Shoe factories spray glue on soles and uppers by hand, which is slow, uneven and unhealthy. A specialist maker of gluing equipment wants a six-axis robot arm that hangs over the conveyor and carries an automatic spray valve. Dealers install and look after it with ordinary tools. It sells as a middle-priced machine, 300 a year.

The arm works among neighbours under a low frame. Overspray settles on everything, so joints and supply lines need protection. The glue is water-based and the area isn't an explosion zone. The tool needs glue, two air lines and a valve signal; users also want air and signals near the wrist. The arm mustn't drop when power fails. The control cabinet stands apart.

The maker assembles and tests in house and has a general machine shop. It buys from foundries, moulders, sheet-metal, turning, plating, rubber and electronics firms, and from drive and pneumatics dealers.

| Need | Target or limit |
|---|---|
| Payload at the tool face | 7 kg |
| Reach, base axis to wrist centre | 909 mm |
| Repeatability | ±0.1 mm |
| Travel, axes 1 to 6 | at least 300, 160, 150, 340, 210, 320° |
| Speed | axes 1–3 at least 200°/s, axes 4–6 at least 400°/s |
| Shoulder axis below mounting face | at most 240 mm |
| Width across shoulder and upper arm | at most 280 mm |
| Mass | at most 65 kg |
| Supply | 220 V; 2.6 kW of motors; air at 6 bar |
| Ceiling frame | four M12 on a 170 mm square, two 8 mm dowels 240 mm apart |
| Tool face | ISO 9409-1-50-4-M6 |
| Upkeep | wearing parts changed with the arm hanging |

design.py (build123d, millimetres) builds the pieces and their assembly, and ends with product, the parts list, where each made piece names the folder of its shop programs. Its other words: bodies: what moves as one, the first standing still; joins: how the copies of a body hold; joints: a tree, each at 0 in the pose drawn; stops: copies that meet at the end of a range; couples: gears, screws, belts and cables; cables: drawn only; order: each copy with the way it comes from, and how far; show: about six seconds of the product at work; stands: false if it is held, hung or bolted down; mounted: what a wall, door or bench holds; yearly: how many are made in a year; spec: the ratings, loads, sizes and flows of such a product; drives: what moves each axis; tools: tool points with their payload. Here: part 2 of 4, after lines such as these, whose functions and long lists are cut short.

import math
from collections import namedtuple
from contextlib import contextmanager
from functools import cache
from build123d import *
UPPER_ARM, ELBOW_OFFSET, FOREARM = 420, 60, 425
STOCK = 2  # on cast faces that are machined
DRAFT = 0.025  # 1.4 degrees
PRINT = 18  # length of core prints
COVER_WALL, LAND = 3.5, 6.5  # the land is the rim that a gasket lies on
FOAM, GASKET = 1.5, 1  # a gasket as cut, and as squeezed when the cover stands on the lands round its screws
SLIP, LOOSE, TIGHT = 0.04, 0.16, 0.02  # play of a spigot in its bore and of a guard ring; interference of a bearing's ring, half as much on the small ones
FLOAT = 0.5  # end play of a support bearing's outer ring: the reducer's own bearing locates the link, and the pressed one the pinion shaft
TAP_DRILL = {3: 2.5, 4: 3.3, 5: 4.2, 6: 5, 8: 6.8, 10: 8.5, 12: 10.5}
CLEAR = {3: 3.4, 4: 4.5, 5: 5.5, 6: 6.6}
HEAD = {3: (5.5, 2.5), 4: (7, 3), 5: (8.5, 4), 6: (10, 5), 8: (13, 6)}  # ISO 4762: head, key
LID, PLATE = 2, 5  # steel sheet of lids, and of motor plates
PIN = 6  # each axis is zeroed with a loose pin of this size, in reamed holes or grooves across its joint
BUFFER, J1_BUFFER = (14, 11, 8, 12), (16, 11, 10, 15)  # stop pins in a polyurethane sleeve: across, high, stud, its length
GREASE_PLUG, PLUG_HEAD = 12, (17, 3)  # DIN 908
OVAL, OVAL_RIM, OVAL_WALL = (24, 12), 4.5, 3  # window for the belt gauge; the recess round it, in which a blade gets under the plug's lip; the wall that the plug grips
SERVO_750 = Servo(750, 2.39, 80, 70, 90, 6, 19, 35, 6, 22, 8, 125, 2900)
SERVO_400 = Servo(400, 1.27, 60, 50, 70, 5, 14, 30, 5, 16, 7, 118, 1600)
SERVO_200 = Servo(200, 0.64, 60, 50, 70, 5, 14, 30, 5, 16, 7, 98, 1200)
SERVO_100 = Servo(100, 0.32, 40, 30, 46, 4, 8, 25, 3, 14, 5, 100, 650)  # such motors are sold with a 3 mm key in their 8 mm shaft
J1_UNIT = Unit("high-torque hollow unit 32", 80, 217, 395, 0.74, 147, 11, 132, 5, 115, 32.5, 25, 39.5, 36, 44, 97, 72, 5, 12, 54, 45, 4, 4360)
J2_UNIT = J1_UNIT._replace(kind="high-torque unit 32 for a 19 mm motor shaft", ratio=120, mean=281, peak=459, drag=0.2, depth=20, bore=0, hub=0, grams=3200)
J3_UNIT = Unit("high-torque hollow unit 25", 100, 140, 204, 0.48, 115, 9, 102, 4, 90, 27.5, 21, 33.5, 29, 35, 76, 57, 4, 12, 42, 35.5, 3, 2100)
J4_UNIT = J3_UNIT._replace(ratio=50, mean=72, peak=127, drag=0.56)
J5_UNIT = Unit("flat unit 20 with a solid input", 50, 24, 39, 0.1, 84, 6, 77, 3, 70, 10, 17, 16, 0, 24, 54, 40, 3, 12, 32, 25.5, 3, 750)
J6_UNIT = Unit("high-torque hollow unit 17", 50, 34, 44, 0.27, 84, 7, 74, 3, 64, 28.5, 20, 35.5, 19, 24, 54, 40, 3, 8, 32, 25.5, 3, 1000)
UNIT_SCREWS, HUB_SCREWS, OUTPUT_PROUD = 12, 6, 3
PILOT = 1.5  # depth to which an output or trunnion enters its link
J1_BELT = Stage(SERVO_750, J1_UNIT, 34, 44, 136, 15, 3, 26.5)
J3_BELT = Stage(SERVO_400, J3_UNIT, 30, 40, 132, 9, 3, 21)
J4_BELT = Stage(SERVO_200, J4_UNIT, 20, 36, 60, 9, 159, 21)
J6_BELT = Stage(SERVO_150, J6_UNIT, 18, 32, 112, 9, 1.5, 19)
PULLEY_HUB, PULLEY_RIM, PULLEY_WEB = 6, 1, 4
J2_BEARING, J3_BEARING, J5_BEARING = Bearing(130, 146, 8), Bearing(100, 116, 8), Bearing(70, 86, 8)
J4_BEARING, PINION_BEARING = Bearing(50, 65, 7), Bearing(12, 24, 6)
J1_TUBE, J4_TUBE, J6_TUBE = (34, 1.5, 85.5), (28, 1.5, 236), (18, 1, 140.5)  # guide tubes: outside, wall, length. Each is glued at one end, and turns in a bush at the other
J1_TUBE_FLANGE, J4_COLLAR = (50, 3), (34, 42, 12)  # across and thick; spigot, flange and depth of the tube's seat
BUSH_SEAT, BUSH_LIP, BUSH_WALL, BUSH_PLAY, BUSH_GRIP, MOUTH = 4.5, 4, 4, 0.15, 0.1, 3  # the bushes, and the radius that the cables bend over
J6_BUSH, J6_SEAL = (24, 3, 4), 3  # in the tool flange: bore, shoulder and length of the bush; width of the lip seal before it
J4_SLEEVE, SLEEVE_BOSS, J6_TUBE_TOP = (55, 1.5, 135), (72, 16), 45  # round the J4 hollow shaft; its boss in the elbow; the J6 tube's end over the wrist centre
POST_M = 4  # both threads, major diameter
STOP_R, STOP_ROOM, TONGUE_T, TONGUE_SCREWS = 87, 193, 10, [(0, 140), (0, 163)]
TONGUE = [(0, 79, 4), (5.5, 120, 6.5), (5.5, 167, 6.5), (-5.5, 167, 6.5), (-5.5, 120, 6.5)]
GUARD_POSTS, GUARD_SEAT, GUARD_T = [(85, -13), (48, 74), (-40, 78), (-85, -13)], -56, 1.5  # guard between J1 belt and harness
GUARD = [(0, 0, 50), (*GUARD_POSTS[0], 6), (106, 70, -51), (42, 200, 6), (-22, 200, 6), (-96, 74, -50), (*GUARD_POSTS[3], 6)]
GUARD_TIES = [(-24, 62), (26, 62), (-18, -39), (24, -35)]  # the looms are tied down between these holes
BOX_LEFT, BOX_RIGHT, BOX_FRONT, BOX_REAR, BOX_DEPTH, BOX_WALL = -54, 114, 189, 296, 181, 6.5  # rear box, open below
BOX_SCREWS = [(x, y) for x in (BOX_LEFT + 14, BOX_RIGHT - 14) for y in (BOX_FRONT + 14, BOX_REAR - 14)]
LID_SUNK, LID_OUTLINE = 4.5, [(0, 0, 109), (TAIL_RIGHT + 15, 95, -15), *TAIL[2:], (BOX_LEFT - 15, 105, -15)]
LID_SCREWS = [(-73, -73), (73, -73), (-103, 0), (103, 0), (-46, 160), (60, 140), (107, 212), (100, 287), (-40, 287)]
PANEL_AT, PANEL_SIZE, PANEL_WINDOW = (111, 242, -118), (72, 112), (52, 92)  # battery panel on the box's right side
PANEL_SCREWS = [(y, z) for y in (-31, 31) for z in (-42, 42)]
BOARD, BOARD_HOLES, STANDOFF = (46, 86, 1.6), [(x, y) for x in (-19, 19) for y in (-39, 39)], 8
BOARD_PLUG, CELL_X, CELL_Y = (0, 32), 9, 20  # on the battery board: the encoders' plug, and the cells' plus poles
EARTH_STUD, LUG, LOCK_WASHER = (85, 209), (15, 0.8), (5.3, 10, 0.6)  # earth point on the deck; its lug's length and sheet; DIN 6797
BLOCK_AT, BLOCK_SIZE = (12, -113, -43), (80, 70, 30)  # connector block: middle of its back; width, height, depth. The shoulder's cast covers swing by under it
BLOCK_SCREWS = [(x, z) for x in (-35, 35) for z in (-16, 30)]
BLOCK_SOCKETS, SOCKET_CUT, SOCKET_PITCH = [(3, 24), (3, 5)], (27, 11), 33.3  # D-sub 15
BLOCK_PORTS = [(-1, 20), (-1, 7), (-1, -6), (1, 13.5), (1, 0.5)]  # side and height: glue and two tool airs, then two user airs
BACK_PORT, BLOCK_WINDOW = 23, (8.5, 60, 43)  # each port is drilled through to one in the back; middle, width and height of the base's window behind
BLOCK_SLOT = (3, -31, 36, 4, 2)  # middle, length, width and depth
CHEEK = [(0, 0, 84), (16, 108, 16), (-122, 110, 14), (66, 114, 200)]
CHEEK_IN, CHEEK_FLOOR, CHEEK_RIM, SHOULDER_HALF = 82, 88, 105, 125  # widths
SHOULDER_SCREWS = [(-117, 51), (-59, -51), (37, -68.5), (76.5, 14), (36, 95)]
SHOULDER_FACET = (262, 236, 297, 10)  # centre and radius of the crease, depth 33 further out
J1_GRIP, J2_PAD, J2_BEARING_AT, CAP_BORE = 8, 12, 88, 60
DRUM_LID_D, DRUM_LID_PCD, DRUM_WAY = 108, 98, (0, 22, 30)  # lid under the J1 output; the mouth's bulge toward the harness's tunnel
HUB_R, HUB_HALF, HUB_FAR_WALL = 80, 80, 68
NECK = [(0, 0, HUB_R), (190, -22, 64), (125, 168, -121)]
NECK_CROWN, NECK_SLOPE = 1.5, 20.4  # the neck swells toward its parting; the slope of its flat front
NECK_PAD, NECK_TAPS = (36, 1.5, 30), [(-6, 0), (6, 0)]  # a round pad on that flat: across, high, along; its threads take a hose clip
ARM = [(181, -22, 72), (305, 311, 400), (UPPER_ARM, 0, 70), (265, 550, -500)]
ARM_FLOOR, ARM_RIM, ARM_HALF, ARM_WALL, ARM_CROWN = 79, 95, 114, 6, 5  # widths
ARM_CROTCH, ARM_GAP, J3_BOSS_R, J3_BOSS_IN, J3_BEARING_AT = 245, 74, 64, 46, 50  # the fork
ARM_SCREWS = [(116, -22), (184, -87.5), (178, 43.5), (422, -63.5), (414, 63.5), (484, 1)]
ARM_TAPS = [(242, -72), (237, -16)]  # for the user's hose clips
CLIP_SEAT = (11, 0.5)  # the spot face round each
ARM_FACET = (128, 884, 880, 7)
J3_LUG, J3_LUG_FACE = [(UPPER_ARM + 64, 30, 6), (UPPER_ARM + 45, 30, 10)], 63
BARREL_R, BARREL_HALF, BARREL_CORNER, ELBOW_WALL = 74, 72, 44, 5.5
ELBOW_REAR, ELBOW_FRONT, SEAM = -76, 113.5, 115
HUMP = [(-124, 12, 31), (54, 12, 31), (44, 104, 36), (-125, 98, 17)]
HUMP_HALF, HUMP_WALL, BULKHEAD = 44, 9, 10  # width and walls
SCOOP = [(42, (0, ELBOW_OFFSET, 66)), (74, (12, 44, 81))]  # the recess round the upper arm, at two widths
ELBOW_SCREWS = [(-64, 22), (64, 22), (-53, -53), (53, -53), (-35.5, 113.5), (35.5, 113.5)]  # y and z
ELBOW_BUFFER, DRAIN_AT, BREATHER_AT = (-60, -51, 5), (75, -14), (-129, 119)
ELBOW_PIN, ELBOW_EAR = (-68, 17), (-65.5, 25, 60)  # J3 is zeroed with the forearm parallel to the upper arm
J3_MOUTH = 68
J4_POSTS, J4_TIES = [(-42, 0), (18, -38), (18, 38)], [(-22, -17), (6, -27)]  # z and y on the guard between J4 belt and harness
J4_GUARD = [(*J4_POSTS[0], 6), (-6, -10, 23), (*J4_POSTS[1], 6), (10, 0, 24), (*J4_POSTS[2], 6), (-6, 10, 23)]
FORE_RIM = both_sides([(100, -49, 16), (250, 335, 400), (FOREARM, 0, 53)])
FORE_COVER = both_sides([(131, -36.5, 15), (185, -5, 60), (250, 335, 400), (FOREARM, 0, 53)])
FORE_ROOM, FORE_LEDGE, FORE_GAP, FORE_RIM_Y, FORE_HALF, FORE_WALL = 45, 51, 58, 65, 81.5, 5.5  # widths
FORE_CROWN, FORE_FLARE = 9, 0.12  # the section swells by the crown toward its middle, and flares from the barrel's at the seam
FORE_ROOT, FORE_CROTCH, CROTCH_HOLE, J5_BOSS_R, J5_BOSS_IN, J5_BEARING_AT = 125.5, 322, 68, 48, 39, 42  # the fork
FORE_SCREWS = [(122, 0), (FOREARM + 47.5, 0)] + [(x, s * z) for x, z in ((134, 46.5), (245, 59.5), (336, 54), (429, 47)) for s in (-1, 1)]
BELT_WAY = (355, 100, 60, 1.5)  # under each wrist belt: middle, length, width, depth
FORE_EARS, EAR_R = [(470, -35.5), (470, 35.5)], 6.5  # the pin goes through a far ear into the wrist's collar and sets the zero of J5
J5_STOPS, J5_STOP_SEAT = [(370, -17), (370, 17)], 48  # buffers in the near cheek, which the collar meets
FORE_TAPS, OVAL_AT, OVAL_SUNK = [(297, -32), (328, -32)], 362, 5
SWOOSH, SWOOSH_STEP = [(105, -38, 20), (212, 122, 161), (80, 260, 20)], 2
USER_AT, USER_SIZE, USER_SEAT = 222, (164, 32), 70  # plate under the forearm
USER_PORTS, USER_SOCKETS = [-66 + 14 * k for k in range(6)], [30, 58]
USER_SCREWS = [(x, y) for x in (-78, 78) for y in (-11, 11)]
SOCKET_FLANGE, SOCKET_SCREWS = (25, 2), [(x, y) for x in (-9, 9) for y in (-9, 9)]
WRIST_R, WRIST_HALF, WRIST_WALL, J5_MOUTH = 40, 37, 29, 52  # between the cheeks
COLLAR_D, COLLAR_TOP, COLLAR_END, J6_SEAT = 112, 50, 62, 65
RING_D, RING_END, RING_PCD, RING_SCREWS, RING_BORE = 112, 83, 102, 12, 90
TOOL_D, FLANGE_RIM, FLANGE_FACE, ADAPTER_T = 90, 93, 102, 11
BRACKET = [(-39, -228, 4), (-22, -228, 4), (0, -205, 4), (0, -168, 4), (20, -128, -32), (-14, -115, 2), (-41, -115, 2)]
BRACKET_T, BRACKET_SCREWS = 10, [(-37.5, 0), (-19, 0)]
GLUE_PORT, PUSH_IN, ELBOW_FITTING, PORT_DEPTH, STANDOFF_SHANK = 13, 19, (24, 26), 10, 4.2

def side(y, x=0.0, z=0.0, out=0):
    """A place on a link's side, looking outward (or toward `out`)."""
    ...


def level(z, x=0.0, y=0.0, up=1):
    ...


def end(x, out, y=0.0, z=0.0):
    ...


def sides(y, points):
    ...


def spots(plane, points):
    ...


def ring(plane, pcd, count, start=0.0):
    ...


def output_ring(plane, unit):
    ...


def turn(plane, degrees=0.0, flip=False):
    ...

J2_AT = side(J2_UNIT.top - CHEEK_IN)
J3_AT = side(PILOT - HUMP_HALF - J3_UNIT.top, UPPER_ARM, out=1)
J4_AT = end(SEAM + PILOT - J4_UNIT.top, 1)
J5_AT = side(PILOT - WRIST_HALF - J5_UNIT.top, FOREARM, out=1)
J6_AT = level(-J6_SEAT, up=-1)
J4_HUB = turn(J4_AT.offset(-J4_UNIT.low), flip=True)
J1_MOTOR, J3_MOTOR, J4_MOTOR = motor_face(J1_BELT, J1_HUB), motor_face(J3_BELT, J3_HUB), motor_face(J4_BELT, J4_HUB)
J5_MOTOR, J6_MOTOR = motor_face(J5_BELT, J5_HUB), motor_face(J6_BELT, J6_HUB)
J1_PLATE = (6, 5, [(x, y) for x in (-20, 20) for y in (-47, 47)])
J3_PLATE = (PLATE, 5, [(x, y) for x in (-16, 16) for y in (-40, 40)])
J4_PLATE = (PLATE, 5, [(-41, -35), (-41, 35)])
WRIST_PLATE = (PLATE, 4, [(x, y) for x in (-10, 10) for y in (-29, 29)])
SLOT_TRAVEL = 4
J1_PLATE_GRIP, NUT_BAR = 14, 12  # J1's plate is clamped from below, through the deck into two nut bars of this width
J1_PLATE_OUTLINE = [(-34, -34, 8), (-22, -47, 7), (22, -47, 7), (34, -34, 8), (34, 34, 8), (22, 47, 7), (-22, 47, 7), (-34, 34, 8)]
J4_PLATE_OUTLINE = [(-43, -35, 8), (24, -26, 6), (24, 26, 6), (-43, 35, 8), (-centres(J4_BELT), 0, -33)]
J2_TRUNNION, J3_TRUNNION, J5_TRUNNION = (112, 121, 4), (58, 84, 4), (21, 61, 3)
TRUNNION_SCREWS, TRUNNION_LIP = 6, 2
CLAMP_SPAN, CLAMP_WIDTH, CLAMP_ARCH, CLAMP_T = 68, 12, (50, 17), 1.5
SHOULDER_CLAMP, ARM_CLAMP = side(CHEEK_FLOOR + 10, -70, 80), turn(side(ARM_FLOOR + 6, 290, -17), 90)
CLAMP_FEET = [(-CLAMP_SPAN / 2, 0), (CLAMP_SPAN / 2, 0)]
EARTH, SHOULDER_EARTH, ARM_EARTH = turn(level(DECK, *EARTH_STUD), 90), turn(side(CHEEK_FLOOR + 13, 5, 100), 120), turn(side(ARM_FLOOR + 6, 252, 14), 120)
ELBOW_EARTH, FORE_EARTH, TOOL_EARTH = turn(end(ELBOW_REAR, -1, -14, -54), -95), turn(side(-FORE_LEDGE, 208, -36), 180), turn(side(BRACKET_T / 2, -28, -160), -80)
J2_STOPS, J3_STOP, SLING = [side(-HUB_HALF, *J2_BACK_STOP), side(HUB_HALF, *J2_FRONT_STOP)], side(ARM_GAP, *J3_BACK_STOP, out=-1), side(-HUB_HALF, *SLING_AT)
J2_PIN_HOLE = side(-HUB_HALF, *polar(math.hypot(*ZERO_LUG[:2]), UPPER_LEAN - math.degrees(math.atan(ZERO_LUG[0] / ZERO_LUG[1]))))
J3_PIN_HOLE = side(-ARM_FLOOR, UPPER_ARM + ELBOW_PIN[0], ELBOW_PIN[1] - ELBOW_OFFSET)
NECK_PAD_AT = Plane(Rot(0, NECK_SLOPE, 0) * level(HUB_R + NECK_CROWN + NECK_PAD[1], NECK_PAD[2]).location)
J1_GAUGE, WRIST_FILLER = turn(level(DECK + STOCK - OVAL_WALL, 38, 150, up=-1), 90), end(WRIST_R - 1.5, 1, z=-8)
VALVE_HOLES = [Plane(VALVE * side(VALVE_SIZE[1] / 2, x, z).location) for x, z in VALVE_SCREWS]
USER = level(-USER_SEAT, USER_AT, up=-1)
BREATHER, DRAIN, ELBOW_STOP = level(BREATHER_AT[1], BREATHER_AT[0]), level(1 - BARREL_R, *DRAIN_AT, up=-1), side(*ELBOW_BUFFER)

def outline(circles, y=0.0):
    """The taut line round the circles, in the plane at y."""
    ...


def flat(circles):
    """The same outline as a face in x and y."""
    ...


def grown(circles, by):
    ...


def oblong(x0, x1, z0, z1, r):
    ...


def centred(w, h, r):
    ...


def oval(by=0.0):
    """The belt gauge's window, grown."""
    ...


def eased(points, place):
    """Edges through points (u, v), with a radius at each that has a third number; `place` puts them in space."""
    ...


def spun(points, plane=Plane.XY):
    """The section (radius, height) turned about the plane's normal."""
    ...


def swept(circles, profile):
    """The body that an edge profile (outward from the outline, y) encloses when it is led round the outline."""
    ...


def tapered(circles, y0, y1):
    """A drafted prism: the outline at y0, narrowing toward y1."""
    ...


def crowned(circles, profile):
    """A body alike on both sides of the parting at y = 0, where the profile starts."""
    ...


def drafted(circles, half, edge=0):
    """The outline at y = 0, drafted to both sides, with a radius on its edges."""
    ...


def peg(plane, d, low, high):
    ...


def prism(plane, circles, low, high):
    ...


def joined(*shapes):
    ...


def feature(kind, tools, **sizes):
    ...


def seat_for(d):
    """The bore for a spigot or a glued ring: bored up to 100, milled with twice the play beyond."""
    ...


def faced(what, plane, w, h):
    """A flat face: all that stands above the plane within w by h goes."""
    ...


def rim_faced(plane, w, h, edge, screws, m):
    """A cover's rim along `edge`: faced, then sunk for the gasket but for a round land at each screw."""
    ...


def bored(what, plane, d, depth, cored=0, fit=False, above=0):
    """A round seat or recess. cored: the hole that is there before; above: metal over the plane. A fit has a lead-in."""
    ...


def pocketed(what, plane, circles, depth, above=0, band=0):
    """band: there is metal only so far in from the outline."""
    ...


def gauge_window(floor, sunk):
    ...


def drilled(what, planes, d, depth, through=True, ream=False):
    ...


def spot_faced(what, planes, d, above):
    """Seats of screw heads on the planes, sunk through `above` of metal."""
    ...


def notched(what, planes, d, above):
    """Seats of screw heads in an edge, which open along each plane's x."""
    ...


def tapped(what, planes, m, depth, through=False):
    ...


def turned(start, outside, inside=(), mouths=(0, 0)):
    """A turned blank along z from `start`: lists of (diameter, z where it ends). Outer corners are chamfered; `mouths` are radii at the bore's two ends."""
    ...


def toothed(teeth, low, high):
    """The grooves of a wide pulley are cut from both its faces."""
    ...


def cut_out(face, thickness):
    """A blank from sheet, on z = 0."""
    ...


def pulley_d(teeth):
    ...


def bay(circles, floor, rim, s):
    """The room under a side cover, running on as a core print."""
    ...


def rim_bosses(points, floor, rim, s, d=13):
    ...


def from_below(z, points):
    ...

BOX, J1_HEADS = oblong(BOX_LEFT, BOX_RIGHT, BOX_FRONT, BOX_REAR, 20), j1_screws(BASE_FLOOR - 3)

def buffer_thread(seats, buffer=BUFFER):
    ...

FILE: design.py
def earth_seat(place):
    spot_faced("bare seat of the earth lugs", [place], 18, STOCK + 1)
    tapped("earth lugs", [place], 5, 7.5)


def bearing_seat(mouth, bearing, at, inner, room):
    """A far-side bearing's bore: room in front of it, its seat for a ring that starts at y = at, and its shoulder through to y = inner."""
    raw, y = bearing.outside - 8, mouth.origin.Y
    bored("room in front of the bearing", mouth, room, 0, cored=raw, above=STOCK + 1)
    bored("seat of the bearing", mouth, seat_for(bearing.outside), y - at + FLOAT, cored=raw, fit=True)
    bored("shoulder of the bearing", mouth.offset(at - FLOAT - y), bearing.outside - 4, at - FLOAT - inner + 1, cored=raw)


def fork(crotch, far_end, half, height, corner, wall=0.0):
    """The room between a fork's cheeks, with a rounded crotch; `wall` moves it into the metal."""
    return drafted(grown(oblong(crotch, far_end, -height, height, corner + 5), wall), half + wall, corner + wall)


@cache
def upper_arm_mould():
    j3, rim = lambda y: side(y, UPPER_ARM), ARM_RIM + STOCK
    lug = tapered(J3_LUG, -J3_LUG_FACE, -ARM_GAP - 2)
    pad = peg(NECK_PAD_AT, NECK_PAD[0], -ARM_WALL, 1) & drafted(grown(NECK, NECK_CROWN + NECK_PAD[1]), HUB_HALF)
    skin = joined(crowned(ARM, [(ARM_CROWN, 0), (ARM_CROWN - 1.5, 66, 250), (0, rim)]), drafted(grown(NECK, NECK_CROWN), HUB_HALF, 1.5), lug, pad)
    gap = fork(ARM_CROTCH, UPPER_ARM + 112, ARM_GAP, 130, 22)
    bays = [bay(ARM, ARM_FLOOR + STOCK * (s < 0), ARM_RIM, s) for s in (-1, 1)]
    hub_prints = [tapered([(0, 0, 72)], J2_AT.origin.Y - STOCK, -HUB_HALF - PRINT), tapered([(0, 0, J2_TRUNNION[0] / 2 - STOCK)], HUB_FAR_WALL - 4, HUB_HALF + PRINT)]
    inside = joined(drafted(grown(NECK, NECK_CROWN - ARM_WALL - 1), ARM_GAP - 1, 4), drafted([(181, -22, 76.5 - ARM_WALL), (290, -19, 68)], ARM_GAP - 0.5, 4))
    inside -= [fork(ARM_CROTCH, UPPER_ARM, ARM_GAP, 130, 22, ARM_WALL), peg(side(J2_AT.origin.Y + 12), 2 * HUB_R - 1, 0, 40), peg(side(HUB_FAR_WALL), J2_BEARING.bore + 4, 0, 10)]
    inside -= [peg(p, 13, -16, 0) for p in spots(J3_MOTOR, J3_PLATE[2])] + [peg(p, 18, -21, 0) for p in [*J2_STOPS, SLING]] + [peg(J2_PIN_HOLE, 14, -12, 0)]
    near = bays[0] - rim_bosses(ARM_SCREWS, ARM_FLOOR, ARM_RIM, -1)
    far = bays[1] - [*rim_bosses(ARM_SCREWS, ARM_FLOOR, ARM_RIM, 1), *(peg(p, 12, -7, STOCK) for p in [*spots(ARM_CLAMP, CLAMP_FEET), ARM_EARTH]), peg(J3_STOP, 20, -BUFFER[3] - 1, 0)]
    ways = [prism(J3_MOTOR, centred(68, 64, 5), -12, 5), prism(side(ARM_FLOOR, 184, -22), centred(96, 84, 30), -12, 5), peg(side(-40), J2_UNIT.body - 2 * STOCK, -5, 25),
            peg(j3(-ARM_FLOOR), J3_UNIT.flange - 3, -22.5, 5), peg(j3(-J3_BOSS_IN), J3_UNIT.body - 2 * STOCK, -2, 15),
            peg(j3(ARM_FLOOR), J3_BEARING.outside + 2, -17, 5), peg(j3(J3_BOSS_IN), J3_BEARING.outside - 8, -2, 20)]
    between = gap - [lug, *(peg(j3(s * J3_BOSS_IN), 2 * J3_BOSS_R, 0, 40) for s in (-1, 1))]
    return skin, [gap, *bays, *hub_prints], joined(inside, *ways, near, far, between, *hub_prints)


def reducer_seat(name, seat, unit, wall, above, raw):
    """Seat, bore and screws of a reducer's flange."""
    if above:
        bored(f"room for the {name} reducer", seat.offset(STOCK + 0.5), unit.flange + 1, 0, cored=raw, above=above - STOCK - 0.5)
    bored(f"seat of the {name} reducer", seat, unit.flange + 1, 0, cored=unit.body - 2 * STOCK, above=STOCK + 0.5)
    bored(f"bore of the {name} reducer", seat, seat_for(unit.body), wall + 1, cored=unit.body - 2 * STOCK, fit=True)
    tapped(f"{name} reducer", ring(seat, unit.pcd, UNIT_SCREWS), unit.screw, wall + 0.5, through=True)


def make_upper_arm():
    skin, _, core = upper_arm_mould()
    hub_far = side(HUB_HALF)
    with BuildPart() as arm:
        add(skin)
        add(core, mode=Mode.SUBTRACT)
        for s in (-1, 1):
            faced("rim for the cover", side(s * ARM_RIM, 300, -12), 390, 184)
            tapped("cover", sides(s * ARM_RIM, ARM_SCREWS), 4, 9)
        reducer_seat("J2", J2_AT, J2_UNIT, 12, HUB_HALF + J2_AT.origin.Y + 1, 142)
        reducer_seat("J3", turn(J3_AT.offset(J3_UNIT.thick), flip=True), J3_UNIT, 8.5, 42, J3_UNIT.flange - 6)
        pocketed("seat of the motor plate", J3_MOTOR, centred(72, 98, 12), 0, STOCK + 1)
        tapped("motor plate", spots(J3_MOTOR, J3_PLATE[2]), 5, 12)
        for seat in J2_STOPS:
            buffer_thread([seat])
        tapped("J3's buffer", [turn(J3_STOP.offset(-BUFFER[3] - 1), flip=True)], BUFFER[2], BUFFER[3] + 1, through=True)
        tapped("transport bracket", [SLING], 8, 14)
        tapped("hose clip", spots(NECK_PAD_AT.offset(0.1), NECK_TAPS), 4, 5)
        drilled("zeroing hole of J2", [J2_PIN_HOLE], PIN, 7, through=False, ream=True)
        spot_faced("seat of the blind plug", [J3_PIN_HOLE], 11, STOCK + 1)
        drilled("zeroing hole of J3", [J3_PIN_HOLE], PIN, ARM_FLOOR - ARM_GAP, ream=True)
        bored("seat of the J2 trunnion", hub_far, J2_BEARING.bore + SLIP, PILOT, cored=J2_TRUNNION[0] - 6, fit=True)
        bored("way for motor and harness", hub_far.offset(-PILOT), J2_TRUNNION[0], HUB_HALF - HUB_FAR_WALL, cored=J2_TRUNNION[0] - 6)
        tapped("J2 trunnion", ring(hub_far.offset(-PILOT), J2_TRUNNION[1], TRUNNION_SCREWS), 4, HUB_HALF - HUB_FAR_WALL, through=True)
        bored("way for the bearing", side(ARM_FLOOR, UPPER_ARM), J3_BEARING.outside + 1.5, 0, cored=J3_BEARING.outside - 3, above=ARM_RIM - ARM_FLOOR + 1)
        bearing_seat(side(J3_BEARING_AT + 10, UPPER_ARM), J3_BEARING, J3_BEARING_AT, J3_BOSS_IN, J3_BEARING.outside + 1.5)
        spot_faced("feet of the harness clamp", spots(ARM_CLAMP, CLAMP_FEET), 18, STOCK + 1)
        tapped("harness clamp", spots(ARM_CLAMP, CLAMP_FEET), 4, 7)
        earth_seat(ARM_EARTH)
    return arm.part


def elbow_body(wall=0.0, scooped=True):
    """Barrel and hump, from the elbow cover's tip to past the seam; `wall` gives the room inside."""
    barrel = drafted(grown([(ELBOW_REAR - 2, 0, BARREL_R), (140, 0, BARREL_R)], -wall), BARREL_HALF - wall, BARREL_CORNER - wall)
    if scooped:
        barrel -= [Solid.make_loft([Wire.make_circle(r + wall, side(s * (y - wall), x, z, out=1)) for y, (x, z, r) in SCOOP], ruled=True) for s in (-1, 1)]
    return joined(barrel, drafted(grown(HUMP, -wall), HUMP_HALF - wall, 13 - wall))


def slice_of(shape, x0, x1):
    """What lies between two faces across x, which get draft."""
    lean = DRAFT * 90
    return shape & drafted(oblong(x0 - lean, x1 + lean, -150, 200, 10), 90)


@cache
def elbow_mould():
    j3, rear, front = lambda y: side(y, 0, ELBOW_OFFSET), end(ELBOW_REAR, -1), J4_AT.origin.X
    ear = tapered(oblong(ELBOW_REAR - STOCK - 0.6, *ELBOW_EAR, 2), HUMP_HALF - 2, BARREL_HALF - 1)
    pillar = tapered([(*ELBOW_BUFFER[1:], 8.7)], -HUMP_HALF, ELBOW_BUFFER[0] - STOCK)
    skin = joined(slice_of(elbow_body(), ELBOW_REAR - 1, ELBOW_FRONT + 1), ear, pillar)
    room = elbow_body(ELBOW_WALL)
    pads = [peg(j3(-HUMP_HALF), 78, -HUMP_WALL - 1.5, 0), peg(j3(HUMP_HALF), 96, -HUMP_WALL - 2, 0), *(peg(end(ELBOW_REAR, -1, y, z), 13, -16, 0) for y, z in ELBOW_SCREWS),
            *(peg(p, 13, -16, 0) for p in spots(J4_MOTOR, J4_PLATE[2])), peg(ELBOW_STOP, 16, -20, 0), peg(ELBOW_STOP, 27, -5, 20), peg(side(-BARREL_HALF, *ELBOW_PIN), 12, -9, 0), peg(DRAIN, 12, -9, 0), peg(rear, SLEEVE_BOSS[0], -SLEEVE_BOSS[1], 0)]
    middle = (room & Solid.make_box(front - ELBOW_REAR - 2 * BULKHEAD, 200, 300, Plane((ELBOW_REAR + BULKHEAD, -100, -100)))) - pads
    nose = spun([(0, STOCK), (62, STOCK), (66, 6), (66, 22 + PRINT), (0, 26 + PRINT)], J4_AT)
    tail = elbow_body(7, False) & drafted(oblong(ELBOW_REAR - 22, ELBOW_REAR + 4, -60, 130, 3), 70)
    j3_print = tapered([(0, ELBOW_OFFSET, J3_MOUTH / 2 - STOCK)], HUMP_HALF - 14, HUMP_HALF + PRINT)
    ways = [peg(J4_AT, J4_UNIT.body - 2 * STOCK, -BULKHEAD - 2, 4), peg(rear, J4_SLEEVE[0] - 2 * STOCK, -SLEEVE_BOSS[1] - 2, 6), prism(J4_MOTOR, centred(67, 63.5, 5), -17, 6),
            *(prism(end(ELBOW_REAR, -1, s * 50, -20), centred(46, 22, 10), -BULKHEAD - 2, 6) for s in (-1, 1))]
    return skin, [nose, tail, j3_print], joined(middle, *ways, nose, tail & prism(rear, centred(300, 200, 5), STOCK + 0.5, 30), j3_print)


def output_seat(name, face, unit, grip):
    """Pilot, relief and screw holes in a link that an output carries."""
    seat = face.offset(-PILOT)
    bored(f"seat of the {name} output", face, unit.out + SLIP, PILOT, fit=True)
    if unit.bore:
        bored("relief for the input shaft", seat, unit.shaft + 2, 2)
    drilled(f"{name} output", output_ring(seat, unit), CLEAR[unit.out_screw], grip + STOCK + 0.5)


def trunnion_seat(name, face, bearing, trunnion, mouth, wall):
    bored(f"seat of the {name} trunnion", face, bearing.bore + 1, PILOT, cored=mouth - 2 * STOCK - 2, above=0.5)
    bored("its spigot's bore", face.offset(-PILOT), mouth, wall, cored=mouth - 2 * STOCK - 2, fit=True)
    tapped(f"{name} trunnion", ring(face.offset(-PILOT), trunnion[1], TRUNNION_SCREWS), trunnion[2], wall, through=True)


def make_elbow():
    skin, _, core = elbow_mould()
    j3, rear = lambda y, out=0: side(y, 0, ELBOW_OFFSET, out), end(ELBOW_REAR, -1)
    with BuildPart() as elbow:
        add(skin)
        add(core, mode=Mode.SUBTRACT)
        faced("front rim", end(ELBOW_FRONT, 1), 160, 156)
        reducer_seat("J4", J4_AT, J4_UNIT, BULKHEAD, 0, 0)
        faced("rear face", end(ELBOW_REAR, -1, z=24), 212, 156)
        bored("seat of the hollow shaft's bearing", rear, seat_for(J4_BEARING.outside), J4_BEARING.width + FLOAT, cored=J4_SLEEVE[0] - 2 * STOCK, fit=True)
        bored("seat of its sleeve", rear.offset(-J4_BEARING.width - FLOAT), J4_SLEEVE[0] + 0.1, SLEEVE_BOSS[1] - J4_BEARING.width + 1, cored=J4_SLEEVE[0] - 2 * STOCK, fit=True)
        tapped("cover", [end(ELBOW_REAR, -1, y, z) for y, z in ELBOW_SCREWS], 4, 9)
        tapped("motor plate", spots(J4_MOTOR, J4_PLATE[2]), 5, 12)
        output_seat("J3", j3(-HUMP_HALF), J3_UNIT, HUMP_WALL - PILOT)
        tapped("guard's posts", spots(rear, J4_POSTS), POST_M, BULKHEAD + 0.5, through=True)
        tapped("earth lugs", [ELBOW_EARTH], 5, BULKHEAD + 0.5, through=True)
        spot_faced("seat of the buffer", [ELBOW_STOP], 18, 13)
        buffer_thread([ELBOW_STOP])
        drilled("zeroing hole of J3", [side(-BARREL_HALF, *ELBOW_PIN)], PIN, 4.5, through=False, ream=True)
        notched("zeroing groove of J4", [end(ELBOW_FRONT - PIN, 1, z=BARREL_R)], PIN, PIN)
        spot_faced("seat of the drain plug", [DRAIN], 10, 3)
        tapped("drain plug", [DRAIN], 4, 10, through=True)
        trunnion_seat("J3", j3(HUMP_HALF), J3_BEARING, J3_TRUNNION, J3_MOUTH, HUMP_WALL + 1)
        bored("seat of the output's screws", j3(HUMP_WALL - HUMP_HALF, 1), J3_MOUTH - 2, 0, above=STOCK)
    return elbow.part


def flare(wall=0.0):
    """The elbow's barrel, carried on from the seam and widening: it rounds the forearm's root and its covers."""
    section = grown(centred(2 * BARREL_HALF, 2 * BARREL_R, BARREL_CORNER), -wall)
    return swept(section, [(FORE_FLARE * (x - SEAM), x) for x in (SEAM - 40, FOREARM + 100)]).rotate(Axis.Z, -90)

@cache
def forearm_mould():
    j5, rim = lambda y: side(y, FOREARM), FORE_RIM_Y + STOCK
    ears = [tapered([(x, z, EAR_R), ((x + FOREARM) / 2, z / 2, 23)], s * (FORE_GAP - 2), s * rim) for x, z in FORE_EARS for s in (-1, 1)]
    body = crowned(FORE_RIM, [(FORE_CROWN, 0), (FORE_CROWN - 1, 34, 170), (0, rim)])
    skin = joined(slice_of(body & flare(), SEAM - 1, 600), *ears)
    gap = fork(FORE_CROTCH, FOREARM + 95, FORE_GAP, 100, 14)
    box = [(FORE_ROOT + 15, -32, 14), (190, -5, 54), (300, -39, 16), (300, 39, 16), (190, 5, 54), (FORE_ROOT + 15, 32, 14)]
    bays = [tapered(box, s * (FORE_LEDGE + STOCK), s * (rim + PRINT)) for s in (-1, 1)]
    middle = [(FORE_ROOT + 17, -52, 16), (303, -50, 14), (303, 50, 14), (FORE_ROOT + 17, 52, 16)]
    inside = crowned(middle, [(0, 0), (-1, 34, 30), (-4, FORE_ROOM + 1)]) & flare(FORE_WALL)
    inside -= [prism(USER, centred(USER_SIZE[0] + 8, USER_SIZE[1] + 8, 8), -7, 10), *(peg(p, 11, -13, 0) for m in (J5_MOTOR, J6_MOTOR) for p in spots(m, WRIST_PLATE[2])), peg(FORE_EARTH, 12, -8, 0)]
    windows = [prism(side(FORE_LEDGE), c, -2 * FORE_LEDGE - 5, 5) for c in (oblong(FORE_ROOT + 1.5, 180, -42, 42, 12), oblong(170, 284, -22, 22, 5))]
    windows.append(prism(side(-FORE_LEDGE), oblong(170, 234, 0, 42, 12), -8, 5))  # for the J6 motor's plug
    sunk = [bays[s > 0] - rim_bosses(FORE_SCREWS, FORE_LEDGE, FORE_RIM_Y, s, 11) for s in (-1, 1)]
    hub_prints = [tapered([(FOREARM, 0, J5_UNIT.flange / 2 - 1.5)], -J5_BOSS_IN - 9.5, -rim - PRINT), tapered([(FOREARM, 0, J5_BEARING.outside / 2 - 1)], J5_BEARING_AT + 12, rim + PRINT)]
    ways = [peg(end(FORE_CROTCH, 1), CROTCH_HOLE, -10, 10), peg(j5(-J5_BOSS_IN), J5_UNIT.body - 2 * STOCK, -2, 12), peg(j5(J5_BOSS_IN), J5_BEARING.outside - 8, -2, 18)]
    pad = prism(side(-J5_STOP_SEAT), [(*J5_STOPS[0], 9), (FOREARM, 0, 35), (*J5_STOPS[1], 9)], 0, 20)
    between = gap - [pad, *(peg(j5(s * J5_BOSS_IN), 2 * J5_BOSS_R, 0, 30) for s in (-1, 1))]
    return skin, [gap, *bays, *hub_prints], joined(inside, *windows, *sunk, *ways, between, *hub_prints)


def make_forearm():
    skin, _, core = forearm_mould()
    root = end(SEAM, -1)
    with BuildPart() as forearm:
        add(skin)
        add(core, mode=Mode.SUBTRACT)
        for s, motor in ((-1, J5_MOTOR), (1, J6_MOTOR)):
            faced("rim for the cover", side(s * FORE_RIM_Y, 297), 384, 150)
            pocketed("seat of the motor plate", motor, centred(52, 78, 7), 0, STOCK + 1)
            pocketed("seat of the output's screws", side(s * FORE_RIM_Y, FORE_ROOT + 9), centred(18, 85, 8.5), FORE_RIM_Y + 0.5)
            pocketed("way for the belt", side(s * FORE_RIM_Y, BELT_WAY[0]), centred(*BELT_WAY[1:3], 8.5), BELT_WAY[3])
            tapped("cover", sides(s * FORE_RIM_Y, FORE_SCREWS), 3, 8)
            drilled("zeroing holes of J5", sides(s * FORE_RIM_Y, FORE_EARS), PIN, FORE_RIM_Y - FORE_GAP + 0.5, ream=True)
            tapped("motor plate", spots(motor, WRIST_PLATE[2]), 4, 9)
        tapped("stop buffers", sides(BELT_WAY[3] - FORE_RIM_Y, J5_STOPS), BUFFER[2], FORE_RIM_Y - BELT_WAY[3] - J5_STOP_SEAT, through=True)
        pocketed("bare seat of the earth lug", FORE_EARTH, [(0, 0, 7), (LUG[0] + 10, 0, 7)], 0, STOCK + 1)
        tapped("earth lug", [FORE_EARTH], 5, 8, through=True)
        reducer_seat("J5", turn(J5_AT.offset(J5_UNIT.thick), flip=True), J5_UNIT, 7.5, 19, J5_UNIT.flange - 6)
        bored("way for the bearing", side(J5_BEARING_AT + 13, FOREARM), J5_BEARING.outside + 1.5, 0, cored=J5_BEARING.outside - 4, above=11)
        bearing_seat(side(J5_BEARING_AT + 10, FOREARM), J5_BEARING, J5_BEARING_AT, J5_BOSS_IN, J5_BEARING.outside + 1.5)
        faced("root", root, 160, 146)
        output_seat("J4", root, J4_UNIT, FORE_ROOT - SEAM - PILOT)
        bored("seat of the guide tube's collar", root.offset(-PILOT - 2), J4_COLLAR[0], FORE_ROOT - SEAM, fit=True)
        notched("zeroing groove of J4", [end(SEAM + PIN, -1, z=BARREL_R)], PIN, PIN)
        pocketed("seat of the user plate", USER, centred(USER_SIZE[0] + 1, USER_SIZE[1] + 1, 5.5), 0, 7)
        pocketed("window of the user plate", USER, centred(148, 24, 6), 9)
        tapped("user plate", spots(USER, USER_SCREWS), 3, 8, through=True)
    return forearm.part


@cache
def wrist_mould():
    neck = [(0, 0, WRIST_R + 1), (-24, -42, 16), (24, -42, 16)]
    r, face = COLLAR_D / 2, level(0, up=-1)
    collar = spun([(0, COLLAR_TOP - 2), (r - 9, COLLAR_TOP - 2), (r - 1.5, COLLAR_TOP + 3.5), (r, COLLAR_TOP + 7), (r, J6_SEAT + 5), (0, J6_SEAT + 5)], face)
    collar &= drafted(oblong(-70, 70, -J6_SEAT - STOCK - 0.8, -COLLAR_TOP, 3), 60)
    skin = joined(drafted(neck, WRIST_HALF, 2), collar)
    prints = [spun([(0, 24), (30, 24), (30, J6_SEAT + PRINT), (0, J6_SEAT + PRINT + 4)], face), tapered([(0, 0, J5_MOUTH / 2 - STOCK)], 20, WRIST_HALF + PRINT)]
    inside = prism(side(0, out=-1), [(0, 0, 34.5), (-22, -28, 10), (22, -28, 10)], -WRIST_WALL - 0.5, WRIST_WALL - 1.5) - [peg(level(28), 27, 0, 10), peg(WRIST_FILLER, 24, -10, 0)]
    return skin, prints, joined(inside, *prints)


def ring_screws(plane):
    return ring(plane, RING_PCD, RING_SCREWS, 180 / RING_SCREWS)


def make_wrist_body():
    skin, _, core = wrist_mould()
    collar = level(-COLLAR_END, up=-1)
    with BuildPart() as wrist:
        add(skin)
        add(core, mode=Mode.SUBTRACT)
        faced("seat of the J6 reducer", J6_AT, 120, 120)
        feature("spigot", [peg(collar, 120, 0, 4) - peg(collar, RING_BORE - LOOSE, 0, 4)], what="spigot of the ring", plane=collar, d=RING_BORE - LOOSE, outside=120, above=3)
        bored("bore of the J6 reducer", J6_AT, J6_UNIT.body + SLIP, J6_UNIT.depth + 1, cored=60, fit=True)
        tapped("J6 reducer", ring(J6_AT, J6_UNIT.pcd, UNIT_SCREWS), 3, 7)
        tapped("ring", ring_screws(collar), 3, 6.5)
        output_seat("J5", side(-WRIST_HALF), J5_UNIT, WRIST_HALF - WRIST_WALL - PILOT)
        trunnion_seat("J5", side(WRIST_HALF), J5_BEARING, J5_TRUNNION, J5_MOUTH, 7)
        bored("seat of the output's screws", side(-WRIST_WALL, out=1), J5_MOUTH - 2, 0, above=STOCK)
        spot_faced("flat round the guide tube", [level(WRIST_R - 1)], J6_TUBE[0] + 4, 3)
        bored("seat of the guide tube", level(WRIST_R - 1), J6_TUBE[0] + 0.1, 12, fit=True)
        spot_faced("seat of the grease plug", [WRIST_FILLER], PLUG_HEAD[0] + 1, 4)
        tapped("grease plug", [WRIST_FILLER], GREASE_PLUG, 10, through=True)
        drilled("zeroing hole of J5", [side(COLLAR_D / 2, 0, -math.dist(FORE_EARS[0], (FOREARM, 0)))], PIN, 7, through=False, ream=True)
    return wrist.part


# ---- Covers: cast shells on gaskets, with their screws sunk in the edge. The far ones mirror the near ones
def shell(rim, y0, top, s):
    """A cover's outer body and the room in it, with stock on the rim."""
    h, room = top - y0, top - y0 - COVER_WALL
    outer = swept(rim, [(0.1, s * (y0 - GASKET - STOCK)), (-0.2, s * (y0 + 0.35 * h), 12), (-6, s * top, 4), (-10.5, s * top)])
    inner = swept(rim, [(1.2 - LAND, s * (y0 - GASKET - STOCK - 0.5)), (0.8 - LAND, s * (y0 + 0.5 * room), 6), (-LAND - 2, s * (y0 + room), 2.5), (-LAND - 5, s * (y0 + room))])
    return outer, inner


def cover_bosses(points, y0, top, s, d):
    return [swept([(x, z, d / 2)], [(0, s * (y0 - STOCK - 2)), (0.7, s * top)]) for x, z in points]


def facet(crease, top, s):
    """The slope along a cover's front edge, from a curved crease outward."""
    x, z, r, depth = crease
    return spun([(r + 8, depth / 4), (r - 66, -2 * depth), (r - 66, depth / 4)], turn(side(s * top, x, z), 0))


@cache
def shoulder_cover_mould(s):
    y0 = CHEEK_RIM + GASKET
    outer, inner = shell(CHEEK, y0, SHOULDER_HALF, s)
    inner -= [facet(SHOULDER_FACET, SHOULDER_HALF - COVER_WALL - 0.2, s), *cover_bosses(SHOULDER_SCREWS, y0, SHOULDER_HALF, s, 14)]
    return outer - facet(SHOULDER_FACET, SHOULDER_HALF, s), inner


@cache
def arm_cover_mould(s):
    y0 = ARM_RIM + GASKET
    outer, inner = shell(ARM, y0, ARM_HALF, s)
    inner -= [facet(ARM_FACET, ARM_HALF - COVER_WALL - 0.2, s), *cover_bosses(ARM_SCREWS, y0, ARM_HALF, s, 14), *cover_bosses(ARM_TAPS, ARM_HALF - 5, ARM_HALF, s, 10)]
    return outer - facet(ARM_FACET, ARM_HALF, s), inner


@cache
def forearm_cover_mould(s):
    y0, top = FORE_RIM_Y + GASKET, FORE_HALF + SWOOSH_STEP
    outer, inner = shell(FORE_COVER, y0, top, s)
    lower = lambda y: prism(side(s * y, 300), centred(420, 300, 5), 0, 5)
    outer -= lower(FORE_HALF) - swept(SWOOSH, [(5, s * (FORE_HALF - 1)), (-17, s * (top + 4))])
    inner -= [lower(FORE_HALF - COVER_WALL), *cover_bosses(FORE_SCREWS, y0, top, s, 11.5), *cover_bosses(FORE_TAPS, FORE_HALF - 5, top, s, 10)]
    inner -= tapered([(OVAL_AT + x, z, r) for x, z, r in oval(OVAL_RIM + COVER_WALL)], s * top, s * (FORE_HALF - OVAL_SUNK - OVAL_WALL))
    return outer & flare(-0.5), inner & flare(COVER_WALL - 0.5)


def edge_seats(circles, y, points):
    """Places on a side whose x points to the nearest edge of the outline."""
    edge = outline(circles, y)
    outward = lambda p: (edge.closest_points(p.origin)[0] - p.origin) * (1 if Face(edge).is_inside(p.origin) else -1)
    return [Plane(p.origin, x_dir=outward(p), z_dir=p.z_dir) for p in sides(y, points)]


def side_cover(mould, s, circles, rim, top, screws, m, grip, size, taps=()):
    """Machines a side cover: its rim, and its screws' holes and seats."""
    y0, (skin, room) = rim + GASKET, mould(s)
    add(skin)
    add(room, mode=Mode.SUBTRACT)
    rim_faced(side(s * rim, *size[:2], out=-s), *size[2:], outline(circles, s * rim), sides(s * rim, screws), m)
    notched("seats of the screws", edge_seats(circles, s * (y0 + grip), screws), 2 * m, top - y0 - grip + 0.5)
    drilled("screws", sides(s * (y0 + grip), screws), CLEAR[m], GASKET + grip)
    if taps:
        seats = [p.offset(-CLIP_SEAT[1]) for p in taps]
        spot_faced("seats of the hose clips", seats, CLIP_SEAT[0], STOCK)
        tapped("hose clips", seats, 4, 5)


SHOULDER_GRIP, ARM_GRIP, FORE_GRIP, ELBOW_GRIP = 4, 8, 3, 9  # metal under the covers' screws


def make_shoulder_cover(s=-1):
    with BuildPart() as cover:
        side_cover(shoulder_cover_mould, s, CHEEK, CHEEK_RIM, SHOULDER_HALF, SHOULDER_SCREWS, 4, SHOULDER_GRIP, (-26, 20, 236, 220))
    return cover.part


def make_arm_cover(s=-1):
    with BuildPart() as cover:
        side_cover(arm_cover_mould, s, ARM, ARM_RIM, ARM_HALF, ARM_SCREWS, 4, ARM_GRIP, (300, -12, 400, 184), sides(s * ARM_HALF, ARM_TAPS))
    return cover.part


def make_forearm_cover(s=-1):
    with BuildPart() as cover:
        side_cover(forearm_cover_mould, s, FORE_COVER, FORE_RIM_Y, FORE_HALF + SWOOSH_STEP, FORE_SCREWS, 3, FORE_GRIP, (297, 0, 384, 150), sides(s * FORE_HALF, FORE_TAPS))
        gauge_window(side(s * (FORE_HALF - OVAL_SUNK), OVAL_AT), OVAL_SUNK)
    return cover.part


@cache
def elbow_cover_mould():
    rim = ELBOW_REAR - GASKET
    boss = drafted(oblong(BREATHER_AT[0] - 9, BREATHER_AT[0] + 9, 107, BREATHER_AT[1] + STOCK, 3), 9)
    seat = rim - ELBOW_GRIP - 1.5
    # A groove leads to each screw; those in the corners are open on two sides.
    groove = lambda y, z, x, g: tapered(grown(oblong(-200, x, z - (5.5 if z > 0 else 40), z + (5.5 if z < BARREL_R else 40), 1.5), g + 0.7), math.copysign(abs(y) + 22, y), math.copysign(abs(y) - 5.2 - g, y))
    skin = joined(slice_of(elbow_body(scooped=False), -200, ELBOW_REAR + 1.1), boss) - [groove(y, z, seat, 0) for y, z in ELBOW_SCREWS]
    hollow = slice_of(elbow_body(COVER_WALL + 0.5, False), -200, rim + PRINT)
    walls = [tool for y, z in ELBOW_SCREWS for tool in (groove(y, z, seat, COVER_WALL), peg(end(rim, -1, y, z), 10.4 if z > BARREL_R else 12, -GASKET - STOCK, ELBOW_GRIP))]
    return skin, [hollow & prism(end(rim, 1), centred(300, 200, 5), -2, 30)], hollow - [boss, *walls]


def elbow_rim(by):
    """The elbow's rear face in z and y, grown."""
    return flat(grown(centred(2 * BARREL_R - 1.5, 2 * BARREL_HALF, BARREL_CORNER), by)) + flat(grown(oblong(0, 121, -HUMP_HALF, HUMP_HALF, 13), by))


def make_elbow_cover():
    skin, _, core = elbow_cover_mould()
    lands = [end(ELBOW_REAR, 1, y, z) for y, z in ELBOW_SCREWS]
    seats = [end(ELBOW_REAR - GASKET - ELBOW_GRIP, -1, y, z) for y, z in ELBOW_SCREWS]
    with BuildPart() as cover:
        add(skin)
        add(core, mode=Mode.SUBTRACT)
        rim_faced(end(ELBOW_REAR, 1, z=24), 212, 156, end(ELBOW_REAR, 1).location * elbow_rim(0).face().outer_wire(), lands, 4)
        spot_faced("seats of the screws", seats, 9, 4)
        drilled("screws", lands, CLEAR[4], GASKET + ELBOW_GRIP + STOCK + 0.5)
        spot_faced("seat of the breather", [BREATHER], 26, 6)
        tapped("breather", [BREATHER], 6, 12.5, through=True)
    return cover.part


# ---- Gaskets, lids and plates, cut from sheet
def holes_in(face, points, d):
    return face - [Face(Wire.make_circle(d / 2, level(0, x, y))) for x, y in points]


def gasket(outer, inner, screws, m):
    """A self-adhesive band between two faces, which widens round each of the cover's lands."""
    with BuildPart() as foam:
        cut_out(holes_in(outer - holes_in(inner, screws, 2 * m + 5), screws, 2 * m + 0.1).face(), FOAM)
    return foam.part


def make_shoulder_gasket():
    return gasket(flat(grown(CHEEK, -0.2)), flat(grown(CHEEK, -LAND)), SHOULDER_SCREWS, 4)


def make_arm_gasket():
    return gasket(flat(grown(ARM, -0.2)), flat(grown(ARM, -LAND)), ARM_SCREWS, 4)


def make_forearm_gasket():
    return gasket(flat(grown(FORE_COVER, -0.2)), flat(grown(FORE_COVER, -LAND)), FORE_SCREWS, 3)


def make_elbow_gasket():
    return gasket(elbow_rim(-0.2), elbow_rim(-ELBOW_WALL), [(z, y) for y, z in ELBOW_SCREWS], 4)


def make_base_lid():
    with BuildPart() as lid:
        cut_out(holes_in(flat(LID_OUTLINE), LID_SCREWS, CLEAR[4]).face(), LID)
    return lid.part


def make_shoulder_lid():
    with BuildPart() as lid:
        cut_out(holes_in(Face(Wire.make_circle(DRUM_LID_D / 2 + 2)), [tuple(p.origin)[:2] for p in ring(Plane.XY, DRUM_LID_PCD, 4, 45)], CLEAR[3]).face(), LID)
    return lid.part


def make_box_cover():
    with BuildPart() as cover:
        cut_out(holes_in(flat(grown(BOX, -DRAFT * BOX_DEPTH)), BOX_SCREWS, CLEAR[4]).face(), LID)
    return cover.part


def belt_guard(circles, tube, holes):
    """Keeps the harness off a belt, and carries the bush of a guide tube."""
    with BuildPart() as guard:
        cut_out(holes_in(holes_in(flat(circles), [(0, 0)], tube[0] + 2 * BUSH_WALL), holes, CLEAR[4]).face(), GUARD_T)
    return guard.part


def make_belt_guard():
    return belt_guard(GUARD, J1_TUBE, GUARD_POSTS + GUARD_TIES)


def make_j4_belt_guard():
    return belt_guard(J4_GUARD, J4_TUBE, J4_POSTS + J4_TIES)


TONGUE_HEADS = from_below(5.5, TONGUE_SCREWS)


def make_stop_tongue():
    with BuildPart() as tongue:
        cut_out(flat(TONGUE), TONGUE_T)
        spot_faced("counterbores", TONGUE_HEADS, 10, 5.5)
        drilled("screws", TONGUE_HEADS, CLEAR[5], TONGUE_T - 5.5)
    return tongue.part


def make_nut_bar():
    _, m, slots = J1_PLATE
    ends = [(x, 0) for x, y in slots if y > 0]
    with BuildPart() as bar:
        cut_out(flat([(*p, NUT_BAR / 2) for p in ends]), PLATE)
        tapped("motor plate", spots(level(PLATE), ends), m, PLATE, through=True)
    return bar.part


def make_j1_nut_ring():
    """Lies under the J1 reducer's flange, whose own side the shoulder hides, and takes its screws from the base."""
    with BuildPart() as nuts:
        cut_out(holes_in(Face(Wire.make_circle(J1_UNIT.flange / 2 - 0.5)), [(0, 0)], J1_UNIT.body + 1).face(), PLATE)
        tapped("reducer", ring(level(PLATE), J1_UNIT.pcd, UNIT_SCREWS), J1_UNIT.screw, PLATE, through=True)
    return nuts.part


def make_battery_panel():
    with BuildPart() as panel:
        cut_out(holes_in(flat(centred(*PANEL_SIZE, 5)), PANEL_SCREWS, CLEAR[4]).face(), LID)
        drilled("holes for the standoffs", spots(level(LID), BOARD_HOLES), STANDOFF_SHANK, LID, ream=True)
    return panel.part


def make_user_plate():
    with BuildPart() as plate:
        blank = holes_in(flat(centred(*USER_SIZE, 5)), USER_SCREWS, CLEAR[3])
        cut_out(holes_in(holes_in(blank, [(x, 0) for x in USER_PORTS], 9.2), [(x, 0) for x in USER_SOCKETS], 16.2).face(), LID)
        tapped("sockets", spots(level(LID), [(at + x, y) for at in USER_SOCKETS for x, y in SOCKET_SCREWS]), 3, LID, through=True)
    return plate.part


def make_shaft_washer():
    """Bridges the mitre pinion's bore under the end screw"""
    with BuildPart() as washer:
        cut_out(holes_in(Face(Wire.make_circle(8)), [(0, 0)], CLEAR[4]).face(), PLATE)
    return washer.part


def motor_plate(servo, circles, thickness, m, slots):
    """Carries a motor by its pilot and four screws, and slides in its slots to tighten the belt."""
    with BuildPart() as plate:
        blank = flat(circles) - [flat([(x - SLOT_TRAVEL / 2, y, CLEAR[m] / 2), (x + SLOT_TRAVEL / 2, y, CLEAR[m] / 2)]) for x, y in slots]
        cut_out(holes_in(blank, [(0, 0)], servo.pilot - 1.5).face(), thickness)
        bored("bore for the motor's pilot", level(0, up=-1), servo.pilot + SLIP, thickness + 0.5, cored=servo.pilot - 1.5, fit=True)
        tapped("motor", ring(level(0, up=-1), servo.pcd, 4, 45), servo.screw, thickness, through=True)
    return plate.part


def make_j1_motor_plate():
    return motor_plate(SERVO_750, J1_PLATE_OUTLINE, *J1_PLATE)


def make_j3_motor_plate():
    return motor_plate(SERVO_400, centred(66, 96, 10), *J3_PLATE)


def make_j4_motor_plate():
    return motor_plate(SERVO_200, J4_PLATE_OUTLINE, *J4_PLATE)


def make_wrist_motor_plate():
    return motor_plate(SERVO_100, centred(44, 73, 6), *WRIST_PLATE)


def make_harness_clamp():
    (w, h), t, foot = CLAMP_ARCH, CLAMP_T, CLAMP_SPAN / 2 + 6
    upper = [(foot, t), (w / 2 + t, t, t), (w / 2 + t, h + t, 2 * t)]
    lower = [(w / 2, h, t), (w / 2, 0, 2 * t), (foot, 0)]
    other = lambda half: [(-x, *rest) for x, *rest in half[::-1]]
    with BuildPart() as clamp:
        section = Face(Wire(eased([*upper, *other(upper), *other(lower), *lower, upper[0]], lambda v: (v.X, 0, v.Y))))
        extrude(section, CLAMP_WIDTH / 2, both=True)
        with Locations(*CLAMP_FEET):
            Hole(CLEAR[4] / 2)
    return clamp.part


def make_tool_bracket():
    top = -FLANGE_FACE - ADAPTER_T
    with BuildPart() as bracket:
        cut_out(flat([(x, z + 1.5 * (z > top - 3), r) for x, z, r in BRACKET]), BRACKET_T)  # with stock on its top edge
        drilled("valve", [level(BRACKET_T, p.origin.X, p.origin.Z) for p in VALVE_HOLES], CLEAR[4], BRACKET_T)
        tapped("earth lug", [level(BRACKET_T, TOOL_EARTH.origin.X, TOOL_EARTH.origin.Z)], 5, BRACKET_T, through=True)
        edge = side(top, 0, BRACKET_T / 2, out=1)
        faced("seat on the adapter", spots(edge, [(-27, 0)])[0], 38, BRACKET_T + 6)
        tapped("adapter", spots(edge, BRACKET_SCREWS), 5, 13)
    return bracket.part


def port(k, inside):
    """A port of the connector block: in its side, or in its back."""
    s, y = BLOCK_PORTS[k]
    return level(0, s * BACK_PORT, y, up=-1) if inside else end(s * BLOCK_SIZE[0] / 2, s, y, PORT_DEPTH)


def make_connector_block():
    """A drilled manifold: glue and air pass in the solid, apart from the sockets' pocket."""
    w, h, depth = BLOCK_SIZE
    front, back, (x, y, length, width, sunk) = level(depth), level(0, up=-1), BLOCK_SLOT
    with BuildPart() as block:
        Box(w, h, depth, align=(Align.CENTER, Align.CENTER, Align.MIN))
        pocketed("room for the sockets' leads", level(0, *(sum(c) / 2 for c in zip(*BLOCK_SOCKETS)), up=-1), centred(SOCKET_CUT[0], 36, 4.5), depth - 5)
        for socket in spots(front, BLOCK_SOCKETS):
            pocketed("cut-out for a D-sub 15", socket, centred(*SOCKET_CUT, 2.5), 5.5)
            tapped("socket", spots(socket, [(-SOCKET_PITCH / 2, 0), (SOCKET_PITCH / 2, 0)]), 3, 6)
        pocketed("slot", level(depth, x, y), [(s * (length - width) / 2, 0, width / 2) for s in (-1, 1)], sunk)
        spot_faced("counterbores", spots(front.offset(-6), BLOCK_SCREWS), 8, 6)
        drilled("screws", spots(back, [(x, -y) for x, y in BLOCK_SCREWS]), CLEAR[4], depth - 6)
        for s in (-1, 1):
            for inside, reach in ((False, w / 2 - BACK_PORT), (True, PORT_DEPTH)):
                ports = [port(k, inside) for k, (hand, _) in enumerate(BLOCK_PORTS) if hand == s]
                drilled("passages", ports, TAP_DRILL[5], reach + 1.5 + inside, through=False)
                tapped("ports", ports, 5, 6)
    return block.part


def make_battery_board():
    with BuildPart() as board:
        with BuildSketch():
            RectangleRounded(*BOARD[:2], 2)
            with Locations(*BOARD_HOLES):
                Circle(1.6, mode=Mode.SUBTRACT)
            with Locations(*((s * CELL_X + x, CELL_Y - y) for s in (-1, 1) for x, y in ((6, 2.75), (-6, 49.23)))):  # pegs of the Keystone 2460 holders
                Circle(1.32, mode=Mode.SUBTRACT)
        extrude(amount=BOARD[2])
    return board.part


# ---- Turned pieces
def guide_tube(outside, wall, length):
    """Keeps the cables off a spinning hollow shaft."""
    with BuildPart() as tube:
        with BuildSketch():
            Circle(outside / 2)
            Circle(outside / 2 - wall, mode=Mode.SUBTRACT)
        extrude(amount=length)
    return tube.part


def make_j1_guide_tube():
    """Its flange squares it in the shoulder, and the cables leave over its rounded mouth."""
    (outside, wall, length), (flange, thick) = J1_TUBE, J1_TUBE_FLANGE
    with BuildPart() as tube:
        turned(0, [(flange - SLIP, thick), (outside, length)], [(outside - 2 * wall, length)], (MOUTH, 0))
    return tube.part


COLLAR_SPIGOT = FORE_ROOT - SEAM - PILOT - 2


def make_j4_tube_collar():
    """Lies on the forearm's root at z = 0; the J4 guide tube stops on its shoulder."""
    (outside, wall, _), (spigot, flange, seat) = J4_TUBE, J4_COLLAR
    top = seat - COLLAR_SPIGOT + BUSH_LIP
    with BuildPart() as collar:
        turned(-COLLAR_SPIGOT, [(spigot - SLIP, 0), (flange, top)], [(outside + 0.1, seat - COLLAR_SPIGOT), (outside - 2 * wall, top)], (0, MOUTH))
    return collar.part


def make_cable_bush(tube):
    """Pressed into a belt guard, whose inner face is z = 0. The guide tube's end turns in it, under a rounded lip that stands still with the cables."""
    outside, wall, _ = tube
    neck, top = outside + 2 * BUSH_WALL, BUSH_LIP
    with BuildPart() as bush:
        turned(-BUSH_SEAT, [(neck + 4, 0), (neck + BUSH_GRIP, top)], [(outside + BUSH_PLAY, 0), (outside - 2 * wall, top)], (0, MOUTH))
    return bush.part


def make_j6_tube_bush():
    """In the tool flange; it centres the J6 guide tube in the hollow input and in the seal."""
    outside, _, length = J6_BUSH
    with BuildPart() as bush:
        turned(0, [(outside + BUSH_GRIP / 2, length)], [(J6_TUBE[0] + BUSH_PLAY, length)])
    return bush.part


def make_j4_guide_tube():
    return guide_tube(*J4_TUBE)

def make_j4_sleeve():
    return guide_tube(*J4_SLEEVE)


def make_j6_guide_tube():
    return guide_tube(*J6_TUBE)


def belt_span(stage):
    """A driven pulley is wider than the room that the motor pulley's flanges leave the belt."""
    half = stage.width / 2 + (1 if stage.width < 15 else 1.5)
    return stage.rise - half, stage.rise + half


def driven_pulley(stage):
    """Sits on a reducer's input, whose face is z = 0."""
    unit, (low, high) = stage.unit, belt_span(stage)
    with BuildPart() as pulley:
        turned(low, [(pulley_d(stage.large), high)], [(unit.hub + SLIP, 0), (unit.bore, PULLEY_WEB), (unit.hub_pcd + HEAD[unit.hub_screw][0] + 1, high)])
        toothed(stage.large, low, high)
        drilled("screws", ring(level(PULLEY_WEB), unit.hub_pcd, HUB_SCREWS), CLEAR[unit.hub_screw], PULLEY_WEB)
    return pulley.part


def make_j1_pulley():
    return driven_pulley(J1_BELT)


def make_j3_pulley():
    return driven_pulley(J3_BELT)


def make_wrist_pulley():
    return driven_pulley(J6_BELT)


def make_j4_hollow_shaft():
    (low, high), shoulder = belt_span(J4_BELT), J4_HUB.origin.X - ELBOW_REAR
    with BuildPart() as shaft:
        turned(-5, [(J4_BEARING.bore - 1, shoulder - J4_BEARING.width - 1), (J4_BEARING.bore + TIGHT, shoulder), (pulley_d(J4_BELT.large), high)],
               [(J4_UNIT.hub + SLIP, 0), (J4_UNIT.bore, PULLEY_WEB), (43, high)])
        toothed(J4_BELT.large, low, high)
        drilled("screws", ring(level(0, up=-1), J4_UNIT.hub_pcd, HUB_SCREWS), CLEAR[J4_UNIT.hub_screw], PULLEY_WEB)
    return shaft.part


def trunnion_steps(bearing, at):
    """Outside of a trunnion from its seat on z = 0: free length, the bearing's seat from `at`, and its lip."""
    return [(bearing.bore - SLIP, at - 1), (bearing.bore + TIGHT, at + bearing.width), (bearing.bore + 4, at + bearing.width + TRUNNION_LIP)]


J2_RISE, J3_RISE, J5_RISE = J2_BEARING_AT - HUB_HALF + PILOT, J3_BEARING_AT - HUMP_HALF + PILOT, J5_BEARING_AT - WRIST_HALF + PILOT


def make_j2_trunnion():
    outside = trunnion_steps(J2_BEARING, J2_RISE)
    with BuildPart() as trunnion:
        turned(0, outside, [(J2_TRUNNION[0], outside[-1][1])])
        drilled("screws", ring(level(outside[-1][1]), J2_TRUNNION[1], TRUNNION_SCREWS), CLEAR[4], outside[-1][1])
    return trunnion.part


def make_j3_trunnion():
    outside = trunnion_steps(J3_BEARING, J3_RISE)
    with BuildPart() as trunnion:
        turned(-4, [(J3_MOUTH - SLIP, 0), *outside], [(J3_TRUNNION[0], outside[-1][1])])
        drilled("screws", ring(level(outside[-1][1]), J3_TRUNNION[1], TRUNNION_SCREWS), CLEAR[4], outside[-1][1])
    return trunnion.part
